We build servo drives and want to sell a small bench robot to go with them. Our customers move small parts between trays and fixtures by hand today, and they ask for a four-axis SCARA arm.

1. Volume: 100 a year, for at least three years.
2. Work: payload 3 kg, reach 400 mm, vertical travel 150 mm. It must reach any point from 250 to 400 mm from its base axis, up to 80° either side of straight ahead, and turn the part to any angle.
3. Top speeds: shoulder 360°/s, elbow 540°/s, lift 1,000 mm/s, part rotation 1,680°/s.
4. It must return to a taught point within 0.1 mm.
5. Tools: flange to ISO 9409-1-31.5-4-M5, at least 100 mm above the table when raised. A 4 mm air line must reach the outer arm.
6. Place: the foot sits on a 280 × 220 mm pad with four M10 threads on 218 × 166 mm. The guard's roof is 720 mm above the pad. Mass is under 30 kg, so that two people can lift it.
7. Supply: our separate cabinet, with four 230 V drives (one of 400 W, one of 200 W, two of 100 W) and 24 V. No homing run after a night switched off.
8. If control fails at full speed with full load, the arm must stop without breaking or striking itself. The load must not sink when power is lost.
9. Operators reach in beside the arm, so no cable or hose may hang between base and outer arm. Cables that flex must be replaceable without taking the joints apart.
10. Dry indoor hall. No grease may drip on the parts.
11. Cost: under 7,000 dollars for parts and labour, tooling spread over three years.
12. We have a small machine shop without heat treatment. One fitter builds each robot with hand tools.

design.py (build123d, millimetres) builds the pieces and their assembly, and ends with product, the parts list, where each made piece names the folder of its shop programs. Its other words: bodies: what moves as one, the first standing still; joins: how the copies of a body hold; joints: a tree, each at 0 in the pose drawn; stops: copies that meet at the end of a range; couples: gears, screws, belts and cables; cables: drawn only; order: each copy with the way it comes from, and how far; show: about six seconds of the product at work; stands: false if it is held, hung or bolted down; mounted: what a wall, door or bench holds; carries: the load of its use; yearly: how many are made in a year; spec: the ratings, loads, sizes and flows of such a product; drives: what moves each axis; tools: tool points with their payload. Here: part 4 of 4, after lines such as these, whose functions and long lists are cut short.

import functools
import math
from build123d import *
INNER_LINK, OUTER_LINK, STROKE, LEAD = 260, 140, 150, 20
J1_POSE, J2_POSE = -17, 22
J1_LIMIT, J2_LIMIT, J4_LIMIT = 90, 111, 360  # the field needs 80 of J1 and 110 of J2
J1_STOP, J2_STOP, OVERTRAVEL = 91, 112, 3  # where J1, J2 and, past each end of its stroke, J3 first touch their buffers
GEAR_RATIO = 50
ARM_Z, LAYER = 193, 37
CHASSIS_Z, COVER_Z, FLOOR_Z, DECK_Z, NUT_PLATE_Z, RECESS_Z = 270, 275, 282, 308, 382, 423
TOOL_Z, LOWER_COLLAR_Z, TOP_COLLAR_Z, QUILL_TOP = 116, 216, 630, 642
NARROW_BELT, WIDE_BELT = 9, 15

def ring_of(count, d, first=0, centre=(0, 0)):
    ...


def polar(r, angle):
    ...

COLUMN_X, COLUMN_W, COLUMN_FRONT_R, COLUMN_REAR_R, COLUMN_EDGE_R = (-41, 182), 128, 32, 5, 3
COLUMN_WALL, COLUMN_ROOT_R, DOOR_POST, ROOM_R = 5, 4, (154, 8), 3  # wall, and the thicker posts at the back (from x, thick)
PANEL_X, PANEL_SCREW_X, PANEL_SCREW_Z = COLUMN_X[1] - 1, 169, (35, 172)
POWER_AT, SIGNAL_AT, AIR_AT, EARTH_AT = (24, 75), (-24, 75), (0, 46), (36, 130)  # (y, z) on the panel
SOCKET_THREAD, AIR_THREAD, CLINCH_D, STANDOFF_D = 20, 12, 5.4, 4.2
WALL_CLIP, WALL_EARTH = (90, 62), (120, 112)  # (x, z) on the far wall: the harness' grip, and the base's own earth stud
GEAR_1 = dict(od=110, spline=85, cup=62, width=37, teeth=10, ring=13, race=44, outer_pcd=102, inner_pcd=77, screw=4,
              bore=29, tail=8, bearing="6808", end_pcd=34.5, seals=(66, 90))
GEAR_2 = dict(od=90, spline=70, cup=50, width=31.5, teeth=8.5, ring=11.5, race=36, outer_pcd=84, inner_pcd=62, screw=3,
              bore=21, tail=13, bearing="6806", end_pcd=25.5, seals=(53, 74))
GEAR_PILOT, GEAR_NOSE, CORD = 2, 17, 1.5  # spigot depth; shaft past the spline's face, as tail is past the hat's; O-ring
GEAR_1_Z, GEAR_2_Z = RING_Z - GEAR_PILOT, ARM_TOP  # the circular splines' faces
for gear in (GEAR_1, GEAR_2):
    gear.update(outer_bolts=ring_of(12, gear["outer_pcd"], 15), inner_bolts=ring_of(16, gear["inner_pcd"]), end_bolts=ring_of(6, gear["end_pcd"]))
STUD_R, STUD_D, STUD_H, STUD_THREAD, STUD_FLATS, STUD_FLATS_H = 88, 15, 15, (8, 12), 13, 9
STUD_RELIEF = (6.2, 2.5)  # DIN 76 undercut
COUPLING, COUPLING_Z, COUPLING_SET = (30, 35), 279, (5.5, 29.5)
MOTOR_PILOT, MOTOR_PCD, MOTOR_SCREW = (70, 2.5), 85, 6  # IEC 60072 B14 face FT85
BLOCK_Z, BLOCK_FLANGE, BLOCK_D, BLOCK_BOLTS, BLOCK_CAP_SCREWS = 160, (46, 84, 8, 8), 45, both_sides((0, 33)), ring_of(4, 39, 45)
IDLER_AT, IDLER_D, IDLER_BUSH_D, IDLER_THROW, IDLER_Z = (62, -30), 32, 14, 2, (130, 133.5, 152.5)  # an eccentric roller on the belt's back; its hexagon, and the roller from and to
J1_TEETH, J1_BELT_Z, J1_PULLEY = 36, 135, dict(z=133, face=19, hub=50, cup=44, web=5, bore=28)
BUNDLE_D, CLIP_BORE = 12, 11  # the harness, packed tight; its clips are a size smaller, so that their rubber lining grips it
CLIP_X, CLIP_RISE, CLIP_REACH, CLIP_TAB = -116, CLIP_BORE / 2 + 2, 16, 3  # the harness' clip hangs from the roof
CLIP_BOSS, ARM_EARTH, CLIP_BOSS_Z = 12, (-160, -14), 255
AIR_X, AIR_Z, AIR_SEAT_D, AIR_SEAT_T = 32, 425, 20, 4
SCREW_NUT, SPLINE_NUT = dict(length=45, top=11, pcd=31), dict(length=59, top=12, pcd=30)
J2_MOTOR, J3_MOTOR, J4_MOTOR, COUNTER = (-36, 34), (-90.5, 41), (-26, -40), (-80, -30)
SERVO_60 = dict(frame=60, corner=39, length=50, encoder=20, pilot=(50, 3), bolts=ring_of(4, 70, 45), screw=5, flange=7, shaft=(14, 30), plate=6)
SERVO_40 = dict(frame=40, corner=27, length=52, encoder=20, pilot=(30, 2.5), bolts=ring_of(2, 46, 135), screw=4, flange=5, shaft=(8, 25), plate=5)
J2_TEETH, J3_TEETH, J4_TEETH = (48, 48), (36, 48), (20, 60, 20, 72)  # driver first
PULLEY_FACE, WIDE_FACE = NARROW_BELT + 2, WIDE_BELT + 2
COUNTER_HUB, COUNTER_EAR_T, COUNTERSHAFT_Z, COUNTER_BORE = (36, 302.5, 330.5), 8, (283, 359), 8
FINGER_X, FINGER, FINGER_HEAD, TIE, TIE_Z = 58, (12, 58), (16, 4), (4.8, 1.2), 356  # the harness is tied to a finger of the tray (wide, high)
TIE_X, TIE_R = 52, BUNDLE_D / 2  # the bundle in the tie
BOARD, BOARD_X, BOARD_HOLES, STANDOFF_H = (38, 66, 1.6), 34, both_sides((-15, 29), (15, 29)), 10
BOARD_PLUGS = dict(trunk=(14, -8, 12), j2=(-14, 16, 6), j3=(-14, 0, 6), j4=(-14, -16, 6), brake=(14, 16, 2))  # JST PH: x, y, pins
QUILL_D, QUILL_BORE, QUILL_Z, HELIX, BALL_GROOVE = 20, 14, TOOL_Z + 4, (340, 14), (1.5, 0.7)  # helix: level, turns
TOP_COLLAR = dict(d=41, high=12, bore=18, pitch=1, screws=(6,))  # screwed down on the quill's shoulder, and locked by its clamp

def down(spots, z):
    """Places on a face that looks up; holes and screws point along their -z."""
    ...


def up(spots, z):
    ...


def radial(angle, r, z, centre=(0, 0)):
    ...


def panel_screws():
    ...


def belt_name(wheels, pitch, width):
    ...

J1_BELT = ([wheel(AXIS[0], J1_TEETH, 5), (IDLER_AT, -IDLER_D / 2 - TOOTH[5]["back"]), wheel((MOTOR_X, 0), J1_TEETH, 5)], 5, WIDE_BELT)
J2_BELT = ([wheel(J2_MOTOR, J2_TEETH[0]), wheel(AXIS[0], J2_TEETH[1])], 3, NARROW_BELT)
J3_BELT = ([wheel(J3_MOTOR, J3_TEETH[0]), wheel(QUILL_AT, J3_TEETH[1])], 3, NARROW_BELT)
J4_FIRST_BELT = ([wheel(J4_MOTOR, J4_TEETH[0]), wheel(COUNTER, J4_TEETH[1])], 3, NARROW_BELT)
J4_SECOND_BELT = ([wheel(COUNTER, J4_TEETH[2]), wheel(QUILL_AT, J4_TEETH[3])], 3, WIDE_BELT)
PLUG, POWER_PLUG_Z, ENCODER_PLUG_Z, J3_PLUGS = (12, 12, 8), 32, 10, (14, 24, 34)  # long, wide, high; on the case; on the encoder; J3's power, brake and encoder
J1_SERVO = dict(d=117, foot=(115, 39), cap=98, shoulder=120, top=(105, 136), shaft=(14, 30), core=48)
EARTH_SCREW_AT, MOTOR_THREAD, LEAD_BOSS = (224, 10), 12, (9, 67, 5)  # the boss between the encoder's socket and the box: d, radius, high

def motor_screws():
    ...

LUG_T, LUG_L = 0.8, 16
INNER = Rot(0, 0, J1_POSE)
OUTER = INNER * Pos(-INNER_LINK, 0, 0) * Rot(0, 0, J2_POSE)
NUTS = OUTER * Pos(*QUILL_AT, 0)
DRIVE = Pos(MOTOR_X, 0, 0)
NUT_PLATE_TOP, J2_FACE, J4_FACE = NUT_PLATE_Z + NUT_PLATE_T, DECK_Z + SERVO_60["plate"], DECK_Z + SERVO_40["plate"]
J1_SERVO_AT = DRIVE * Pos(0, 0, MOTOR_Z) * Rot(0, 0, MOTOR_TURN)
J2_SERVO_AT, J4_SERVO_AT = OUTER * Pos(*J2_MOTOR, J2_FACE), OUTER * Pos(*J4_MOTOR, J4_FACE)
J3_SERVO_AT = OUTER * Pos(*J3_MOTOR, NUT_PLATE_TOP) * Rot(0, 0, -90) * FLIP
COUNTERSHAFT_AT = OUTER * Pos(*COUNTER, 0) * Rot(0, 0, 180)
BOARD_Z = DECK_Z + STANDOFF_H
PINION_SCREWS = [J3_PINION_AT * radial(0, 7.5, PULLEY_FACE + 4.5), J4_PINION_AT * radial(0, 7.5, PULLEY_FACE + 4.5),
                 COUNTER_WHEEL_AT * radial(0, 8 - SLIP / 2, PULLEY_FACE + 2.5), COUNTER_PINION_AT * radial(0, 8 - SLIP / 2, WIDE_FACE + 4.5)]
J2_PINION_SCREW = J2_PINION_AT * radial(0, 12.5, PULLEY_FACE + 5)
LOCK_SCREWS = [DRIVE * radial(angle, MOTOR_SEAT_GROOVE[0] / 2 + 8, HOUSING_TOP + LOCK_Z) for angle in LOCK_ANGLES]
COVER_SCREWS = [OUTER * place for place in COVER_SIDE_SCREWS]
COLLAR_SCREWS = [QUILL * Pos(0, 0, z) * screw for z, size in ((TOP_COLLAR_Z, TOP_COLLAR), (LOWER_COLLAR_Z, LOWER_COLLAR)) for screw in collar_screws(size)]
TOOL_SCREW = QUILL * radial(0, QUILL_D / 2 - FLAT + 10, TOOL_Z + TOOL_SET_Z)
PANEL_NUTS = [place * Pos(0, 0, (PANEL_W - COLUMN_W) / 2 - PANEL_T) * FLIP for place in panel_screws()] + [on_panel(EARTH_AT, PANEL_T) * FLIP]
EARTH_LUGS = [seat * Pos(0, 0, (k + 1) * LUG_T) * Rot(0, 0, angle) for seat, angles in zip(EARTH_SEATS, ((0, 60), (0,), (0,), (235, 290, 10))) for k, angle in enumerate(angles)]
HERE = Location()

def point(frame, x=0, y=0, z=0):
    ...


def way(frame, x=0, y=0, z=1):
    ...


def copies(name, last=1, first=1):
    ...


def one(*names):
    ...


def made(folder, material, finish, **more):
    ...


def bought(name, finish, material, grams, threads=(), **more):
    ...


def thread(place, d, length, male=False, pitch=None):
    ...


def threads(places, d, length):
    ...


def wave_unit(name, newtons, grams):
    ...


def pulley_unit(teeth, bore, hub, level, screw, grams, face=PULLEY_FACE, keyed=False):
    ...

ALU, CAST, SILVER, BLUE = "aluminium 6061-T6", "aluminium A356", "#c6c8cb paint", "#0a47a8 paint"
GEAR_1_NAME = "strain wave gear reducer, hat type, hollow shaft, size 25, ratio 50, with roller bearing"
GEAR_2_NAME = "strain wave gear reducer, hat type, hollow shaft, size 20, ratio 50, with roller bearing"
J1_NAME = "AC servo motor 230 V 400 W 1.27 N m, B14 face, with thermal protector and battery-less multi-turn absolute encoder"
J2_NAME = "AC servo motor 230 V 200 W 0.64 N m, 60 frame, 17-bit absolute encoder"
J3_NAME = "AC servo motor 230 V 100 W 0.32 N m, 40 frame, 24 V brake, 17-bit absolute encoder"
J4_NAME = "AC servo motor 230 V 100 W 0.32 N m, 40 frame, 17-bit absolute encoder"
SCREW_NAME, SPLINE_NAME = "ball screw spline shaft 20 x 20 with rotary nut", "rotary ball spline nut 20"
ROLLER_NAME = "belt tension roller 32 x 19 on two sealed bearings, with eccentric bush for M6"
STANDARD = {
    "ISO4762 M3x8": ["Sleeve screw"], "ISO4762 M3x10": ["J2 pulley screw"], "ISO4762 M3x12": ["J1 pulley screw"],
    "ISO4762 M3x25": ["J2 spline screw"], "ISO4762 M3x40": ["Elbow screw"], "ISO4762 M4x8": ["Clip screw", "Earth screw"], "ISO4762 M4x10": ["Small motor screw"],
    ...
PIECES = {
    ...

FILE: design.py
    "Rear panel": made("rear_panel", "steel DC01", SILVER),
    "Floor plate": made("floor_plate", "aluminium 5052-H32", "aluminium"),
    "Shoulder flange": made("shoulder_flange", ALU, "aluminium"),
    "Joint ring": made("joint_ring", ALU, "#0b62c4 anodised aluminium"),
    "Shoulder housing": made("shoulder_housing", CAST, BLUE),
    "Motor seat": made("motor_seat", ALU, "aluminium"),
    "Motor ring": made("motor_ring", ALU, "aluminium"),
    "Drive block": made("drive_block", ALU, "aluminium"),
    "Bearing cap": made("bearing_cap", "mild steel S235", "zinc steel"),
    "Drive shaft": made("drive_shaft", "steel C45", "blackened steel"),
    "J1 input pulley": made("j1_input_pulley", ALU, "aluminium"),
    "Lower layer": made("lower_layer", ALU, "aluminium"),
    "Upper layer": made("upper_layer", ALU, "aluminium"),
    "Stop stud": made("stop_stud", "stainless steel 303", "stainless steel", threads=[thread(Pos(0, 0, STUD_THREAD[1]), STUD_THREAD[0], STUD_THREAD[1] - STUD_RELIEF[1], male=True)]),
    "Shoulder dog": made("shoulder_dog", "steel C45", "blackened steel"),
    "Elbow dog": made("elbow_dog", "steel C45", "blackened steel"),
    "Service hatch": made("service_hatch", "aluminium 5052-H32", "aluminium"),
    "Shoulder sleeve": made("shoulder_sleeve", "acetal (POM)", "white plastic"),
    "Elbow sleeve": made("elbow_sleeve", "acetal (POM)", "white plastic"),
    "Elbow flange": made("elbow_flange", ALU, "aluminium"),
    "Chassis": made("chassis", ALU, "aluminium"),
    "Elbow seal": made("elbow_seal", "felt", "black felt"),
    "J2 input pulley": made("j2_input_pulley", ALU, "aluminium"),
    "J2 motor plate": made("j2_motor_plate", "mild steel S235", "zinc steel"),
    "J3 motor plate": made("j3_motor_plate", "mild steel S235", "zinc steel"),
    "J4 motor plate": made("j4_motor_plate", "mild steel S235", "zinc steel"),
    "Counter block": made("counter_block", ALU, "aluminium"),
    "Countershaft": made("countershaft", "steel C45", "blackened steel"),
    "Spline pulley": made("spline_pulley", ALU, "aluminium"),
    "Screw pulley": made("screw_pulley", ALU, "aluminium"),
    "Pillar": made("pillar", ALU, "aluminium"),
    "Nut plate": made("nut_plate", ALU, "aluminium"),
    "Board tray": made("board_tray", "steel DC01", "zinc steel"),
    "Encoder board": made("encoder_board", "FR4", "green"),
    "Outer cover": made("outer_cover", "ABS", BLUE),
    "Upper sleeve": made("upper_sleeve", ALU, "aluminium"),
    "Stepped boss": made("stepped_boss", ALU, "aluminium"),
    "Top collar": made("top_collar", "stainless steel 303", "stainless steel", threads=[thread(Pos(0, 0, TOP_COLLAR["high"]), TOP_COLLAR["bore"], TOP_COLLAR["high"], False, TOP_COLLAR["pitch"])]),
    "Lower collar": made("lower_collar", "stainless steel 303", "stainless steel"),
    "Tool flange": made("tool_flange", "stainless steel 303", "stainless steel"),
    "J1 circular spline": bought(GEAR_1_NAME, "steel", "steel", 520, threads(up(GEAR_1["inner_bolts"], 0), 4, 11)),
    "J1 flexspline": bought(GEAR_1_NAME, "steel", "steel", 620, threads(down(GEAR_1["outer_bolts"], GEAR_1["width"]), 4, GEAR_1["width"] - GEAR_1["ring"])),
    "J1 wave generator": bought(GEAR_1_NAME, "steel", "steel", 380, threads(up(GEAR_1["end_bolts"], -GEAR_NOSE), 3, 9)),
    "J2 circular spline": bought(GEAR_2_NAME, "steel", "steel", 290, threads(up(GEAR_2["inner_bolts"], 0), 3, 11)),
    "J2 flexspline": bought(GEAR_2_NAME, "steel", "steel", 340, []),
    "J2 wave generator": bought(GEAR_2_NAME, "steel", "steel", 220, threads(up(GEAR_2["end_bolts"], -GEAR_NOSE), 3, 9)),
    "J1 bearing inner ring": bought("ball bearing 6808-2RS", "steel", "steel", 13),
    "J1 bearing outer ring": bought("ball bearing 6808-2RS", "steel", "steel", 20),
    "J2 bearing inner ring": bought("ball bearing 6806-2RS", "steel", "steel", 10),
    "J2 bearing outer ring": bought("ball bearing 6806-2RS", "steel", "steel", 16),
    "Counter bearing inner ring": bought("flanged ball bearing F6001-2Z", "steel", "steel", 7),
    "Counter bearing outer ring": bought("flanged ball bearing F6001-2Z", "steel", "steel", 16),
    "Top bearing inner ring": bought("ball bearing 6702-2Z", "steel", "steel", 1.4),
    "Top bearing outer ring": bought("ball bearing 6702-2Z", "steel", "steel", 2.2),
    "J1 shaft seal": bought("rotary shaft seal 40 x 50 x 4, NBR", "black rubber", "rubber", 3),
    "J2 shaft seal": bought("rotary shaft seal 30 x 40 x 4, NBR", "black rubber", "rubber", 2.4),
    "J1 wave washer": wave_unit(GEAR_1["bearing"], 148, 2),
    "J2 wave washer": wave_unit(GEAR_2["bearing"], 119, 1.3),
    "Roller bush": bought(ROLLER_NAME, "zinc steel", "steel", 27),
    "Tension roller": bought(ROLLER_NAME, "aluminium", "aluminium", 48),
    "J1 motor": bought(J1_NAME, "black paint", "aluminium", 2300, threads(up(ring_of(4, MOTOR_PCD, 45), 0), MOTOR_SCREW, MOTOR_THREAD) + threads(motor_screws(), 2.5, 10)
                       + threads([radial(EARTH_SCREW_AT[0], J1_SERVO["foot"][0] / 2, EARTH_SCREW_AT[1])], 3, 9)),
    "J1 rotor": bought(J1_NAME, "steel", "steel", 700),
    "J1 encoder": bought(J1_NAME, "black paint", "aluminium", 380),
    "Terminal lid": bought(J1_NAME, "black paint", "aluminium", 20),
    "J1 power socket": bought(J1_NAME, "chrome", "brass", 18),
    "J1 encoder socket": bought(J1_NAME, "chrome", "brass", 14),
    "Motor vent": bought(J1_NAME, "chrome", "brass", 14),
    "J2 motor": bought(J2_NAME, "black paint", "aluminium", 560),
    "J2 rotor": bought(J2_NAME, "steel", "steel", 210),
    "J2 encoder": bought(J2_NAME, "dark grey plastic", "PBT", 70),
    "J3 motor": bought(J3_NAME, "black paint", "aluminium", 270),
    "J3 rotor": bought(J3_NAME, "steel", "steel", 100),
    "J3 brake": bought(J3_NAME, "blackened steel", "steel", 200),
    "J3 encoder": bought(J3_NAME, "dark grey plastic", "PBT", 35),
    "J4 motor": bought(J4_NAME, "black paint", "aluminium", 270),
    "J4 rotor": bought(J4_NAME, "steel", "steel", 85),
    "J4 encoder": bought(J4_NAME, "dark grey plastic", "PBT", 35),
    "Quill": bought(SCREW_NAME, "steel", "steel", 580, [thread(Pos(0, 0, QUILL_TOP - QUILL_Z), TOP_COLLAR["bore"], TOP_COLLAR["high"], True, TOP_COLLAR["pitch"])]),
    "Screw nut": bought(SCREW_NAME, "steel", "steel", 230, threads(down(ring_of(6, SCREW_NUT["pcd"]), SCREW_NUT["top"]), 4, 8)),
    "Screw nut housing": bought(SCREW_NAME, "steel", "steel", 160),
    "Spline nut": bought(SPLINE_NAME, "steel", "steel", 200, threads(down(ring_of(6, SPLINE_NUT["pcd"]), SPLINE_NUT["top"]), 4, 8)),
    "Spline nut housing": bought(SPLINE_NAME, "steel", "steel", 130),
    "Coupling": bought("jaw coupling, backlash-free, size 14, bores 14 with keyways, 12.5 N m", "aluminium", "aluminium", 48, threads([radial(180, COUPLING[0] / 2, z) for z in COUPLING_SET], 4, 8)),
    "Pulley key": bought("parallel key DIN 6885 A 5x5x18", "steel", "steel", 3.3),
    "Coupling key": bought("parallel key DIN 6885 A 5x5x10", "steel", "steel", 1.8),
    "Counter key": bought("parallel key DIN 6885 A 2x2x14", "steel", "steel", 0.4),
    "End washer": bought("shaft end washer 5.5 x 22 x 3", "zinc steel", "steel", 8),
    "J1 drive pulley": bought("timing pulley HTD 5M, 36 teeth, bore 15 with keyway", "aluminium", "aluminium", 119),
    "J2 motor pulley": pulley_unit(J2_TEETH[0], 14, 26, 5, 4, 58),
    "J3 motor pulley": pulley_unit(J3_TEETH[0], 8, 16, 4.5, 3, 32),
    "J4 motor pulley": pulley_unit(J4_TEETH[0], 8, 16, 4.5, 3, 10),
    "Counter wheel": pulley_unit(J4_TEETH[1], COUNTER_BORE, 16, 2.5, 3, 72, keyed=True),
    "Counter pinion": pulley_unit(J4_TEETH[2], COUNTER_BORE, 16, 4.5, 3, 13, WIDE_FACE, keyed=True),
    "J1 belt": bought(belt_name(*J1_BELT), "black rubber", "rubber", 23),
    "J2 belt": bought(belt_name(*J2_BELT), "black rubber", "rubber", 6),
    "J3 belt": bought(belt_name(*J3_BELT), "black rubber", "rubber", 6),
    "J4 first belt": bought(belt_name(*J4_FIRST_BELT), "black rubber", "rubber", 5),
    "J4 second belt": bought(belt_name(*J4_SECOND_BELT), "black rubber", "rubber", 10),
    "Shoulder buffer": bought("urethane buffer block 28 x 30 x 18, 95 Shore A, counterbored for M4", "black rubber", "rubber", 16),
    "Elbow buffer": bought("urethane buffer block 20 x 24 x 12, 95 Shore A", "black rubber", "rubber", 6.5),
    "Quill bumper": bought("urethane buffer ring 22 x 36 x 15, 70 Shore A", "black rubber", "rubber", 11),
    "Sleeve spacer": bought("spacer sleeve 4.3 x 10 x 25", "aluminium", "aluminium", 4.3),
    "Harness clip": bought(f"P-clip DIN 3016, {CLIP_BORE} x 12, rubber lined", "zinc steel", "steel", 8),
    "Earth lock washer": bought("toothed lock washer DIN 6798 A 4.3", "zinc steel", "steel", 0.2),
    "Earth lug": bought("ring terminal M4, crimped, 1.5 mm2", "tin", "copper", 0.8),
    "Cable tie": bought("cable tie 4.8 x 200", "black plastic", "PA6", 0.6),
    "Power socket": bought("panel socket M23, 12 poles and earth, 250 V 8 A, keyed", "chrome", "brass", 55, [thread(HERE, SOCKET_THREAD, 14, True, 1.5)]),
    "Signal socket": bought("panel socket M23, 12 poles, 60 V 2 A, keyed", "chrome", "brass", 55, [thread(HERE, SOCKET_THREAD, 14, True, 1.5)]),
    "Socket nut": bought("lock nut M20 x 1.5", "chrome", "brass", 6, [thread(Pos(0, 0, 4), SOCKET_THREAD, 4, False, 1.5)]),
    "Air fitting": bought("push-in bulkhead union for 4 mm tube, M12 x 1", "chrome", "brass", 22, [thread(HERE, AIR_THREAD, 14, True, 1)]),
    "Fitting nut": bought("lock nut M12 x 1", "chrome", "brass", 4, [thread(Pos(0, 0, 4), AIR_THREAD, 4, False, 1)]),
    "Trunk plug": bought("connector JST PH, 12 pins, with plug", "white plastic", "PA6", 1.5),
    "Encoder plug": bought("connector JST PH, 6 pins, with plug", "white plastic", "PA6", 0.8),
    "Brake plug": bought("connector JST PH, 2 pins, with plug", "white plastic", "PA6", 0.3),
    **{name: {"bought": size} for size, names in STANDARD.items() for name in names}}
for name in ("Panel screw", "Wall screw", "Base earth stud", "Hatch screw", "Lock screw", "Access plug", "Cover side screw", "Cover top screw", "Collar screw", "Tool set screw"):
    PIECES[name]["finish"] = "stainless steel"
PIECES["Lower layer"]["threads"] = [thread(up([(-STUD_R, 0)], 0)[0], STUD_THREAD[0], STUD_THREAD[1] + 2)]

BODIES = {
    "base": one("Base"),
    "J1 motor shaft": one("J1 rotor", "Coupling", "Drive shaft", "Pulley key", "Coupling key", "J1 drive pulley", "End washer", "End screw", "Drive bearing inner ring",
                          "Top bearing inner ring") + copies("Coupling screw", 2),
    "J1 roller": one("Tension roller"),
    "J1 gear input": one("J1 wave generator", "J1 input pulley") + copies("J1 pulley screw", 6) + copies("J1 bearing inner ring", 2),
    "inner arm": one("Lower layer", "Upper layer", "J1 flexspline", "J1 hat seal", "J1 wave washer", "Shoulder sleeve", "Elbow sleeve", "Elbow flange", "J2 flexspline", "J2 hat seal",
                     "J2 shaft seal", "Stop stud", "Shoulder dog", "Shoulder dog screw", "Elbow dog", "Elbow dog screw", "Service hatch", "Harness clip", "Clip screw", "Earth washer", "Earth screw")
    + ["J1 bearing outer ring-2", "J2 bearing outer ring-2", "Earth lock washer-2", "Earth lug-3"]
    + copies("Hub screw", 12) + copies("Sleeve screw", 6) + copies("Elbow screw", 12) + copies("Layer dowel", 2) + copies("Layer screw", 8) + copies("Hatch screw", 6),
    "outer arm": one("Chassis", "J2 circular spline", "J2 spline seal", "J2 bearing outer ring", "J2 wave washer", "Elbow seal", "J2 motor plate", "J2 motor", "J2 encoder", "J2 belt",
                     "J4 motor plate", "J4 motor", "J4 encoder", "J4 first belt", "J4 second belt", "Counter block", "Spline nut housing", "Nut plate", "Screw nut housing",
                     "J3 motor plate", "J3 motor", "J3 brake", "J3 encoder", "J3 belt", "Board tray", "Cable tie", "Encoder board", "Trunk plug", "Brake plug",
                     "Outer cover", "Upper sleeve", "Stepped boss") + ["Air fitting-2", "Fitting nut-2", "Earth lock washer-3", "Earth lug-4", "Earth washer-2", "Earth screw-2"]
    + [copy for name, count in {"J2 spline screw": 16, "J2 motor screw": 4, "Counter bearing outer ring": 2, "Plate washer": 8, "Plate screw": 6, "Spline housing screw": 6, "Pillar": 3,
                                "Pillar screw": 3, "Screw housing screw": 6, "J3 plate screw": 2, "Small motor screw": 4, "Tray screw": 2, "Standoff": 4, "Board screw": 4, "Encoder plug": 3,
                                "Cover top screw": 3, "Cover side screw": 2, "Upper sleeve screw": 3, "Sleeve spacer": 3, "Boss screw": 4, "Quill bumper": 2,
                                "Elbow buffer": 2}.items() for copy in copies(name, count)],
    "J2 gear input": one("J2 wave generator", "J2 input pulley") + copies("J2 pulley screw", 6) + copies("J2 bearing inner ring", 2),
    "J2 motor shaft": one("J2 rotor", "J2 motor pulley", "J2 set screw"),
    "screw nut": one("Screw nut", "Screw pulley") + copies("Screw pulley screw", 6),
    "J3 motor shaft": one("J3 rotor", "J3 motor pulley", "Pulley set screw"),
    "spline nut": one("Spline nut", "Spline pulley") + copies("Spline pulley screw", 6),
    "countershaft": one("Countershaft", "Counter wheel", "Counter pinion") + copies("Counter key", 2) + copies("Pulley set screw", 4, 3) + copies("Counter bearing inner ring", 2),
    "J4 motor shaft": one("J4 rotor", "J4 motor pulley") + ["Pulley set screw-2"],
    "quill": one("Quill", "Top collar", "Lower collar", "Tool flange", "Tool set screw") + copies("Collar screw", 3)}

Z, DOWN = [0, 0, 1], [0, 0, -1]


def hinge(name, on, moves, at, **more):
    return dict(name=name, type="hinge", on=on, moves=moves, at=at, axis=Z, **more)


JOINTS = [
    hinge("J1", "base", "inner arm", point(HERE, z=ARM_Z + 12), range=[-J1_LIMIT - J1_POSE, J1_LIMIT - J1_POSE]),
    hinge("J2", "inner arm", "outer arm", point(OUTER, z=GEAR_2_Z - 20), range=[-J2_LIMIT - J2_POSE, J2_LIMIT - J2_POSE]),
    hinge("J4", "outer arm", "spline nut", point(NUTS, z=DECK_Z - 9), range=[-J4_LIMIT, J4_LIMIT]),
    dict(name="J3", type="slide", on="spline nut", moves="quill", at=point(NUTS, z=DECK_Z - 9), axis=Z, range=[-STROKE - OVERTRAVEL, OVERTRAVEL]),  # bumper to bumper; the controller keeps to the stroke
    hinge("J1 input", "base", "J1 gear input", point(HERE, z=GEAR_1_Z)),
    hinge("J1 rotor", "base", "J1 motor shaft", point(DRIVE, z=BLOCK_Z + 5)),
    hinge("J1 roller", "base", "J1 roller", point(HERE, *IDLER_AT, J1_BELT_Z + WIDE_BELT / 2)),
    hinge("J2 input", "outer arm", "J2 gear input", point(OUTER, z=GEAR_2_Z)),
    hinge("J2 rotor", "outer arm", "J2 motor shaft", point(J2_SERVO_AT, z=20)),
    hinge("J3 nut", "outer arm", "screw nut", point(NUTS, z=NUT_PLATE_TOP - 9)),
    hinge("J3 rotor", "outer arm", "J3 motor shaft", point(J3_SERVO_AT, z=20)),
    hinge("J4 counter", "outer arm", "countershaft", point(OUTER, *COUNTER, DECK_Z)),
    hinge("J4 rotor", "outer arm", "J4 motor shaft", point(J4_SERVO_AT, z=20))]

COUPLES = [
    dict(follows="J1 input", drive="J1", ratio=-GEAR_RATIO, between=one("J1 wave generator", "J1 flexspline"), unit=True),
    dict(follows="J1 rotor", drive="J1 input", between=one("J1 drive pulley", "J1 input pulley"), belt="J1 belt-1"),
    dict(follows="J1 roller", drive="J1 input", between=one("Tension roller", "J1 input pulley"), belt="J1 belt-1", crossed=True),
    dict(follows="J2 input", drive="J2", ratio=GEAR_RATIO, between=one("J2 wave generator", "J2 circular spline"), unit=True),
    dict(follows="J2 rotor", drive="J2 input", between=one("J2 motor pulley", "J2 input pulley"), belt="J2 belt-1"),
    # The screw nut also turns with J4, so that the quill keeps its height; the drive says so, and the couple follows the lift alone
    dict(follows="J3 nut", drive="J3", ratio=-360 / LEAD, between=one("Screw nut", "Quill"), unit=True),
    dict(follows="J3 rotor", drive="J3 nut", between=one("J3 motor pulley", "Screw pulley"), belt="J3 belt-1"),
    dict(follows="J4 counter", drive="J4", between=one("Counter pinion", "Spline pulley"), belt="J4 second belt-1"),
    dict(follows="J4 rotor", drive="J4 counter", between=one("J4 motor pulley", "Counter wheel"), belt="J4 first belt-1")]

# Rated torque: the motor's, times ratio and efficiency, but no more than the gear bears.
DRIVES = [
    dict(joint="J1", by=one("J1 motor", "J1 rotor"), rated=39, peak=98, speed=360, brake=False),
    dict(joint="J2", by=one("J2 motor", "J2 rotor"), rated=24, peak=56, speed=540, brake=False),
    {**dict(joint="J3", by=one("J3 motor", "J3 rotor"), rated=110, peak=330, speed=1000, brake=True), "with": "J4"},
    dict(joint="J4", by=one("J4 motor", "J4 rotor"), rated=3, peak=9, speed=1680, brake=False)]

JOINS = (
    [[nut, "Rear panel-1", "press"] for nut in copies("Clinch nut", 5)]
    + [[post_, "Board tray-1", "press"] for post_ in copies("Standoff", 4)]
    + [[ring, shaft, "press"] for name, count, shaft in (("J1", 2, "J1 wave generator-1"), ("J2", 2, "J2 wave generator-1"), ("Drive", 1, "Drive shaft-1"), ("Top", 1, "Drive shaft-1"),
                                                         ("Counter", 2, "Countershaft-1")) for ring in copies(f"{name} bearing inner ring", count)]
    # The outer rings slide in; those that locate a shaft are set with retaining compound.
    + [[ring, seat, "glue"] for ring, seat in (("J1 bearing outer ring-1", "Shoulder flange-1"), ("J2 bearing outer ring-2", "Elbow flange-1"),
                                               ("Counter bearing outer ring-1", "Counter block-1"), ("Counter bearing outer ring-2", "Counter block-1"))]
    + [[part, seat, "press"] for part, seat in (("J1 shaft seal-1", "Shoulder flange-1"), ("J2 shaft seal-1", "Elbow flange-1"), ("Housing dowel-1", "Base-1"), ("Housing dowel-2", "Base-1"),
                                                ("Layer dowel-1", "Lower layer-1"), ("Layer dowel-2", "Lower layer-1"))]
    # The lower collar clamps neck and quill together; only its grip on the neck is listed
    + [["Top collar-1", "Quill-1", "clamp"], ["Lower collar-1", "Tool flange-1", "clamp"], ["Cable tie-1", "Board tray-1", "tie"], ["Elbow seal-1", "Chassis-1", "glue"],
       ["Quill bumper-1", "Upper sleeve-1", "glue"], ["Quill bumper-2", "Stepped boss-1", "glue"]]
    + [[block, "Chassis-1", "glue"] for block in copies("Elbow buffer", 2)]
    + [[plug, "Encoder board-1", "solder"] for plug in one("Trunk plug", "Brake plug") + copies("Encoder plug", 3)])


def put(what, come=Z, travel=60):
    return {"put": what if isinstance(what, list) else [what if what[0] == "@" or what[-2] == "-" else what + "-1"], "from": come, "travel": travel}


def each(name, places, travel=25):
    return [put(f"{name}-{k + 1}", way(place), travel) for k, place in enumerate(places)]


def first(*names):
    return {"put": one(*names)}


def bearing(name, k, come, travel=60):
    return put([f"{name} bearing inner ring-{k}", f"{name} bearing outer ring-{k}"], come, travel)


def group(name, *steps):
    return {"group": name, "steps": list(steps)}


def laid_on(name):
    return {"put": one(name), "in_place": "wound"}


def earth(seat, *lugs, come=Z, travel=60):
    return [put(name, come, travel) for name in (f"Earth lock washer-{seat}", *[f"Earth lug-{k}" for k in lugs])]


# Every screw and stud is set with medium threadlocker, but for those of the earth and those that bear on plastics.
# Each bearing is pressed on its shaft by the inner ring, on the bench; no press goes through the balls.
# The harness comes finished, and is drawn in from the rear opening, plug by plug, with the hatch and the cover off.
ORDER = [
    first("Base"),
    group("shoulder gear", first("J1 circular spline", "J1 flexspline", "J1 wave generator"), bearing("J1", 1, DOWN), bearing("J1", 2, Z), put("J1 spline seal", DOWN),
          put("Shoulder flange", DOWN), put(copies("J1 spline screw", 16), DOWN), put("J1 shaft seal", DOWN), put("J1 input pulley", DOWN), put(copies("J1 pulley screw", 6), DOWN)),
    put("@shoulder gear", travel=80), put(copies("Flange screw", 8)), put("Joint ring"), put(copies("Ring screw", 4)),
    put("Drive block"), put(copies("Block washer", 2)), put(copies("Block screw", 2)),
    group("drive line", first("Drive shaft"), bearing("Drive", 1, DOWN), bearing("Top", 1, Z), put(one("Pulley key", "Coupling key"), [-1, 0, 0], 20)),
    put("@drive line", DOWN, 300), put("Bearing cap", DOWN, 170), put(copies("Cap screw", 4), DOWN, 170),
    put("J1 drive pulley", DOWN, 170), put("End washer", DOWN, 140), put("End screw", DOWN, 150), laid_on("J1 belt"),
    {"put": one("Roller bush", "Tension roller"), "path": [[0, -1, 0], [0, 0, -170]]}, put("Roller screw", DOWN, 170),
    put("J1 wave washer"), put("J1 hat seal"), put("Lower layer", travel=130), put(copies("Hub screw", 12)), put("Stop stud", DOWN, 30),
    put("Shoulder sleeve", travel=120), put(copies("Sleeve screw", 3)),
    group("elbow gear", first("J2 circular spline", "J2 flexspline", "J2 wave generator"), bearing("J2", 1, Z), bearing("J2", 2, DOWN), put("J2 hat seal", DOWN),
          put("Elbow flange", DOWN), put("J2 shaft seal", DOWN), put("Elbow sleeve", DOWN, 90), put(copies("Sleeve screw", 6, 4), DOWN)),
    put("@elbow gear"), put(copies("Elbow screw", 12), travel=90), put(copies("Layer dowel", 2)),
    put("Upper layer", travel=90), put(copies("Layer screw", 6), DOWN), put(copies("Layer screw", 8, 7)),
    put(one("Shoulder dog", "Elbow dog")), put(one("Shoulder dog screw", "Elbow dog screw")), put(copies("Housing dowel", 2), travel=120),
    group("housing", first("Shoulder housing"), put(copies("Shoulder buffer", 2), DOWN), put(copies("Buffer screw", 2), DOWN)),
    put("@housing", travel=130), put(copies("Housing screw", 4), travel=140), put("Motor seat"), put(copies("Seat screw", 4)),
    group("shoulder motor", first("J1 motor", "J1 rotor", "J1 encoder", "Terminal lid", "J1 power socket", "J1 encoder socket", "Motor vent"),
          *each("Terminal screw", [J1_SERVO_AT * place for place in motor_screws()]), *each("Motor earth screw", [J1_SERVO_AT * radial(EARTH_SCREW_AT[0], 0, 0)]),
          put("Motor ring", DOWN), put(copies("J1 motor screw", 4), DOWN), put("Coupling", DOWN), put("Coupling screw-2", [1, 0, 0], 12)),
    put("@shoulder motor"), *each("Lock screw", LOCK_SCREWS), put("Coupling screw-1", [1, 0, 0], 70), put("Access plug", [1, 0, 0], 20),
    put("J2 wave washer"), put("J2 spline seal"),
    group("chassis", first("Chassis"), put(copies("Elbow buffer", 2), DOWN), put("Elbow seal", DOWN)),
    put("@chassis"), put(copies("J2 spline screw", 16)), put("J2 input pulley"), put(copies("J2 pulley screw", 6)),
    put(one("Spline nut housing", "Spline nut"), travel=70), put(copies("Spline housing screw", 6)), put("Spline pulley"), put(copies("Spline pulley screw", 6)),
    group("counter", first("Countershaft"), bearing("Counter", 1, DOWN), put("Counter block", travel=80), bearing("Counter", 2, Z), put(copies("Counter key", 2), way(COUNTERSHAFT_AT, 1, 0, 0), 30),
          put("Counter wheel", DOWN), put("Counter pinion"),
          put("Pulley set screw-3", way(PINION_SCREWS[2]), 25), put("Pulley set screw-4", way(PINION_SCREWS[3]), 25)),
    put("@counter", travel=80), laid_on("J4 second belt"), put(copies("Plate washer", 6, 5)), put(copies("Plate screw", 6, 5)),

    group("J4 drive", first("J4 motor plate"), put(one("J4 motor", "J4 rotor", "J4 encoder")), put(copies("Small motor screw", 4, 3), travel=100), put("J4 motor pulley", DOWN),
          put("Pulley set screw-2", way(PINION_SCREWS[1]), 25)),
    put("@J4 drive"), laid_on("J4 first belt"), put(copies("Plate washer", 4, 3), travel=100), put(copies("Plate screw", 4, 3), travel=100),
    group("J2 drive", first("J2 motor plate"), put(one("J2 motor", "J2 rotor", "J2 encoder")), put(copies("J2 motor screw", 4), travel=100), put("J2 motor pulley", DOWN),
          *each("J2 set screw", [J2_PINION_SCREW])),
    put("@J2 drive", travel=120), laid_on("J2 belt"), put(copies("Plate washer", 2), travel=100), put(copies("Plate screw", 2), travel=100),
    group("board", first("Encoder board"), put(one("Trunk plug", "Brake plug") + copies("Encoder plug", 3))),
    group("tray", first("Board tray"), put(copies("Standoff", 4), DOWN)),
    *earth(3, 4), put("Earth washer-2"), put("Earth screw-2"), put("@tray", travel=100), put(copies("Tray screw", 2)),
    put("@board", travel=70), put(copies("Board screw", 4)), {"put": one("Cable tie"), "in_place": "tied"}, put(copies("Pillar", 3), travel=100),
    group("J3 drive", first("J3 motor plate"), put(one("J3 motor", "J3 rotor", "J3 brake", "J3 encoder"), DOWN), put(copies("Small motor screw", 2), DOWN, 130), put("J3 motor pulley"),
          put("Pulley set screw-1", way(PINION_SCREWS[0]), 25)),
    group("nut plate", first("Nut plate"), put("@J3 drive", way(OUTER, 0, 1, 0), 70), put(copies("Plate washer", 8, 7)), put(copies("J3 plate screw", 2))),
    put("@nut plate", travel=130), put(copies("Pillar screw", 3), travel=130),
    put(one("Quill", "Screw nut", "Screw nut housing"), travel=320), put(copies("Screw housing screw", 6)), put("Screw pulley", travel=260), put(copies("Screw pulley screw", 6)), laid_on("J3 belt"),
    put(copies("Sleeve spacer", 3)), put("Upper sleeve", travel=240), put(copies("Upper sleeve screw", 3)), put("Quill bumper-1", travel=190),
    put("Stepped boss", DOWN, 170), put(copies("Boss screw", 4), DOWN), put("Quill bumper-2", DOWN, 150),
    put("Lower collar", DOWN, 130), put("Top collar"), put("Tool flange", DOWN, 130), *each("Tool set screw", [TOOL_SCREW]), *each("Collar screw", COLLAR_SCREWS),
    put("Harness clip", DOWN, 70), put("Clip screw", DOWN, 80), *earth(2, 3, come=DOWN, travel=70), put("Earth washer", DOWN, 70), put("Earth screw", DOWN, 80),
    put("Service hatch", DOWN, 20), put(copies("Hatch screw", 6), DOWN, 20),
    group("cover", first("Outer cover"), put("Air fitting-2"), put("Fitting nut-2", DOWN, 170)),
    put("@cover", travel=380), put(copies("Cover top screw", 3)), *each("Cover side screw", COVER_SCREWS),
    put("Harness clip-2", DOWN, 100), put(one("Wall screw", "Base earth stud"), [0, 1, 0], 25),
    *[{"put": [name], "path": [[0, -20, 0], [0, 0, -130]]} for name in ("Wall nut-1", "Earth lock washer-4", *copies("Earth lug", 7, 5), "Earth nut-2")],
    group("panel", first("Rear panel"), *each("Clinch nut", PANEL_NUTS), put(one("Power socket", "Signal socket", "Air fitting", "Earth stud"), [1, 0, 0]),
          put(copies("Socket nut", 2) + one("Fitting nut"), [-1, 0, 0]), *earth(1, 1, 2, come=[-1, 0, 0]), put("Earth nut", [-1, 0, 0])),
    put("@panel", [1, 0, 0]), *each("Panel screw", panel_screws()), put("Floor plate", DOWN, 20), put(copies("Floor screw", 4), DOWN, 20)]

# Zeroing, against angles that are measured once at the works: J1 with the stud on a pin in the shoulder flange's rim; J2 with the inner arm's side on a pin
# under the chassis; J3 with a gauge block between top collar and upper sleeve; J4 with a pin in the tool flange's dowel hole against a square on the table.

# Supply, from a cabinet of its own, which holds the breaker and the fuses:
#   230 V three-phase from each axis' drive (J1 2.8 A, 8.5 A peak; J2 1.6 A, 4.8 A peak; J3 and J4 0.9 A, 2.8 A peak), in the arm on cores of 0.25 mm2 with earth;
#   5 V 0.5 A for the encoders; 24 V 0.3 A from the J3 drive's brake output; 3.6 V from the board's cell while the cabinet is off.
# Earth, 1.5 mm2: power socket, stud on the rear panel, stud on the base; from there one wire to the inner arm and one to the chassis. Each motor has an earth core besides.
# J1 motor and J1 encoder: the cabinet's own cables plug into the two sockets on the motor, by angled plugs that stand 25 off their mouths, behind the foot;
#   that encoder counts its turns without a cell.
# J2, J3 and J4 motor: one cable each, from the power socket through both sleeves.
# J2, J3 and J4 encoder, J3 brake: signal socket, trunk cable, encoder board, one lead each to the drives' feedback inputs and brake output.
# The stop button and guard switch sit at the cabinet: its safety relay opens all four torque-off inputs and drops the brake.
# The harness is robot cable, rated for 360 deg of torsion a metre. It lies free for 0.38 m at each joint: 240 deg/m at J1, 290 at J2.
BEND_R, BOW, ELBOW_RUN_Z, ARCH_Z, LOOP_Z = 20, 14, 204, TIE_Z + 6, 400


def on(body, frame, *stations):
    return [[body, point(frame, *at), way(frame, *toward)] for at, toward in stations]


AHEAD, BACK, RISE, FALL = (-1, 0, 0), (1, 0, 0), (0, 0, 1), (0, 0, -1)
ROUND_BUNDLE = dict(j3=(4, 8), j2=(4, 70), air=(4, 132), signal=(5, 207), j4=(4, 282), arm_earth=(2.5, 325))  # diameter, angle
PLACES = {name: polar((BUNDLE_D - d) / 2, angle) for name, (d, angle) in ROUND_BUNDLE.items()}
PLACES.update(earth=polar(0.3, 27))  # the chassis' earth lies in its middle, where twisting doesn't stretch it
CLIP_Y, CLIP_Z = COLUMN_W / 2 - COLUMN_WALL - CLIP_RISE, CLIP_BOSS_Z - CLIP_RISE


def slack(name):
    """A level S ahead of the clip on the wall, which lets the rear panel be drawn out with the harness in its sockets"""
    (a, b), (x, z), across = PLACES[name], WALL_CLIP, (0, 1, 0)
    x, z = x + 6, z + a
    return on("base", HERE, ((x, CLIP_Y - 4 * BEND_R + b, z), AHEAD), ((x - BEND_R + b, CLIP_Y - 3 * BEND_R, z), across), ((x, CLIP_Y - 2 * BEND_R - b, z), BACK),
              ((x + BEND_R + b, CLIP_Y - BEND_R, z), across))


def to_shoulder(name):
    """Through the clip on the wall, up through the first sleeve, and through the arm's clip."""
    (a, b), (x, z), y = PLACES[name], WALL_CLIP, CLIP_Y
    return (on("base", HERE, ((x + 6, y + b, z + a), AHEAD), ((x - 6, y + b, z + a), AHEAD), ((BEND_R, b, z + a), AHEAD), ((a, b, z + BEND_R), RISE), ((a, b, z + 56), RISE))
            + on("inner arm", INNER, ((a, b, CLIP_Z - BEND_R), RISE), ((-BEND_R, b, CLIP_Z + a), AHEAD), ((CLIP_X - 6, b, CLIP_Z + a), AHEAD)))


def to_elbow(name, *onward):
    """In a slack bow down to the hatch, up through the second sleeve, and over an arch to the tie."""
    (a, b), end, fall = PLACES[name], -INNER_LINK + 2.5 * BEND_R, CLIP_Z - ELBOW_RUN_Z
    return (on("inner arm", INNER, (((CLIP_X + end) / 2 - 3 - 0.6 * a, BOW + b, CLIP_Z - fall / 2 + 0.8 * a), (-0.8, 0, -0.6)), ((end, b, ELBOW_RUN_Z + a), AHEAD),
               ((BEND_R - INNER_LINK, b, ELBOW_RUN_Z + a), AHEAD), ((a - INNER_LINK, b, ELBOW_RUN_Z + BEND_R), RISE))
            + on("outer arm", OUTER, ((a, b, ARCH_Z), RISE), ((TIE_X / 2, b, ARCH_Z + TIE_X / 2 - a), BACK), ((TIE_X - a, b, ARCH_Z), FALL), ((TIE_X - a, b, TIE_Z), FALL), *onward))


def harness(name, spot, *onward):
    """From a socket of the rear panel to the outer arm."""
    return on("base", HERE, ((PANEL_X - 8, *spot), AHEAD), ((PANEL_X - 16, *spot), AHEAD)) + slack(name) + to_shoulder(name) + to_elbow(name, *onward)


def at_lug(body, k, outward):
    return on(body, EARTH_LUGS[k - 1], ((LUG_L, 0, 2), (outward, 0, 0)))


def on_board(plug):
    x, y, _ = BOARD_PLUGS[plug]
    return BOARD_X + x, y, BOARD_Z + BOARD[2] + 8


def board_lead(plug, *onward):
    return on("outer arm", OUTER, (on_board(plug), RISE), *onward)


def rear_plug(motor, servo, level):
    return (motor[0] + servo["frame"] / 2 + PLUG[0], motor[1], DECK_Z + servo["plate"] + level), AHEAD


def side_plug(k, lane):
    """Past the harness' riser and between the J2 and J4 motors, to a plug on the J3 motor's side."""
    z, end = NUT_PLATE_TOP - J3_PLUGS[k], J3_MOTOR[1] - SERVO_40["frame"] / 2 - PLUG[0]
    return ((-12, lane, z), AHEAD), ((J3_MOTOR[0] + 15, end - 15, z), AHEAD), ((J3_MOTOR[0], end, z), (0, 1, 0))


# Over the motors, the air tube has a loop that lets the cover be lifted clear with the tube still in its fitting.
AIR_LOOP = [((53, 17, 342), (-0.1, 1, 0)), ((49, 31, 357), RISE), ((47, 33, 382), RISE), ((28, 40, LOOP_Z), (-1, 0.25, 0)), ((-10, 44, LOOP_Z), AHEAD), ((-48, 2, LOOP_Z), (0, -1, 0)),
            ((-8, -42, LOOP_Z), BACK), ((AIR_X, -15, AIR_Z - 29), (0, 1, 0)), ((AIR_X, 0, AIR_Z - 14), RISE)]
ORANGE, GREEN, EARTH = "#e0701c plastic", "#2f8f4e plastic", "#9fc12b plastic"
CABLES = [
    dict(d=4, finish=ORANGE, through=harness("j2", (POWER_AT[0] + 3.2, POWER_AT[1] + 1), ((41.5, 14.5, 342), (-0.64, 0.77, 0)), rear_plug(J2_MOTOR, SERVO_60, POWER_PLUG_Z))),
    dict(d=4, finish=ORANGE, through=harness("j3", (POWER_AT[0], POWER_AT[1] + 3.6), ((35, -5, 342), (-0.9, -0.4, 0)), ((13, -11, 358), (-0.45, -0.05, 0.9)), *side_plug(0, -11))),
    dict(d=4, finish=ORANGE, through=harness("j4", (POWER_AT[0] - 3.2, POWER_AT[1] + 1), ((43, -16, 342), (-0.5, -0.86, 0)), rear_plug(J4_MOTOR, SERVO_40, POWER_PLUG_Z))),
    dict(d=5, finish=GREEN, through=harness("signal", SIGNAL_AT, (on_board("trunk"), FALL))),
    dict(d=4, finish="#3c8fe0 plastic", through=harness("air", AIR_AT, *AIR_LOOP)),
    dict(d=3, finish=GREEN, through=board_lead("j2", ((21, 22, 356), (0, 0.3, 1)), rear_plug(J2_MOTOR, SERVO_60, SERVO_60["length"] + ENCODER_PLUG_Z))),
    dict(d=3, finish=GREEN, through=board_lead("j3", ((9, -10, 345), (-0.6, -0.4, 0.7)), *side_plug(2, -13))),
    dict(d=3, finish=GREEN, through=board_lead("j4", ((21, -24, 357), (0, -0.4, 1)), rear_plug(J4_MOTOR, SERVO_40, SERVO_40["length"] + ENCODER_PLUG_Z))),
    dict(d=3, finish="black plastic", through=board_lead("brake", ((46, 18, 348), (-0.2, 0, 1)), ((30, 2, 366), (-0.6, -0.8, 0)), ((12, -16, 366), AHEAD), *side_plug(1, -16))),
    dict(d=2.5, finish=EARTH, through=on("base", HERE, ((PANEL_X - 14, POWER_AT[0], POWER_AT[1] + 7), AHEAD), ((PANEL_X - 24, 28, 92), (0, 0.3, 1))) + at_lug("base", 1, -1)),
    dict(d=2.5, finish=EARTH, through=at_lug("base", 2, 1) + on("base", HERE, ((160, -6, 118), AHEAD), ((145, 10, 118), (0, 1, 0)), ((152, 42, 116), (0, 1, 0))) + at_lug("base", 7, -1)),
    dict(d=2.5, finish=EARTH, through=at_lug("base", 5, 1) + on("base", HERE, ((110, 51, 79), FALL)) + to_shoulder("arm_earth") + at_lug("inner arm", 3, -1)),
    dict(d=2.5, finish=EARTH, through=at_lug("base", 6, 1) + on("base", HERE, ((126, 52, 80), (-0.2, -0.1, -1))) + to_shoulder("earth")
         + to_elbow("earth", ((TIE_X + 1, 1.5, 344), (0.15, 0.35, -1)), ((54, 22, 332), (0, 1, -0.2)), ((47, 42, 318), (-0.6, 0.4, -0.7))) + at_lug("outer arm", 4, -1))]

product = {
    "name": "SCARA robot, 400 mm, with ball screw spline",
    "yearly": 100,
    "pieces": PIECES, "bodies": BODIES, "joins": JOINS, "joints": JOINTS, "couples": COUPLES, "drives": DRIVES, "cables": CABLES, "order": ORDER,
    "stops": [{"joint": "J3", "at": -STROKE - OVERTRAVEL, "between": ["Top collar-1", "Quill bumper-1"]}, {"joint": "J3", "at": OVERTRAVEL, "between": ["Lower collar-1", "Quill bumper-2"]}],
    "tools": [{"on": "Tool flange-1", "at": point(NUTS, z=TOOL_Z), "payload_kg": 3}],
    "carries": [{"on": ["Tool flange-1"], "newtons": 30}],
    "stands": False, "mounted": ["Base-1"],
    "show": [{"move": {"J1": -35, "J2": -95, "J4": 90}, "seconds": 1.1}, {"move": {"J3": -100}, "seconds": 0.5}, {"move": {"J3": 0}, "seconds": 0.5},
             {"move": {"J1": 80, "J2": 60, "J4": -270}, "seconds": 1.7}, {"move": {"J3": -100}, "seconds": 0.5}, {"move": {"J3": 0}, "seconds": 0.5},
             {"move": {"J1": 0, "J2": 0, "J4": 0}, "seconds": 1.2}],
    "spec": {"grams": 24000, "volts": 230, "watts": 800, "mates": [["Tool flange-1", "PCD 31.5"]]}}
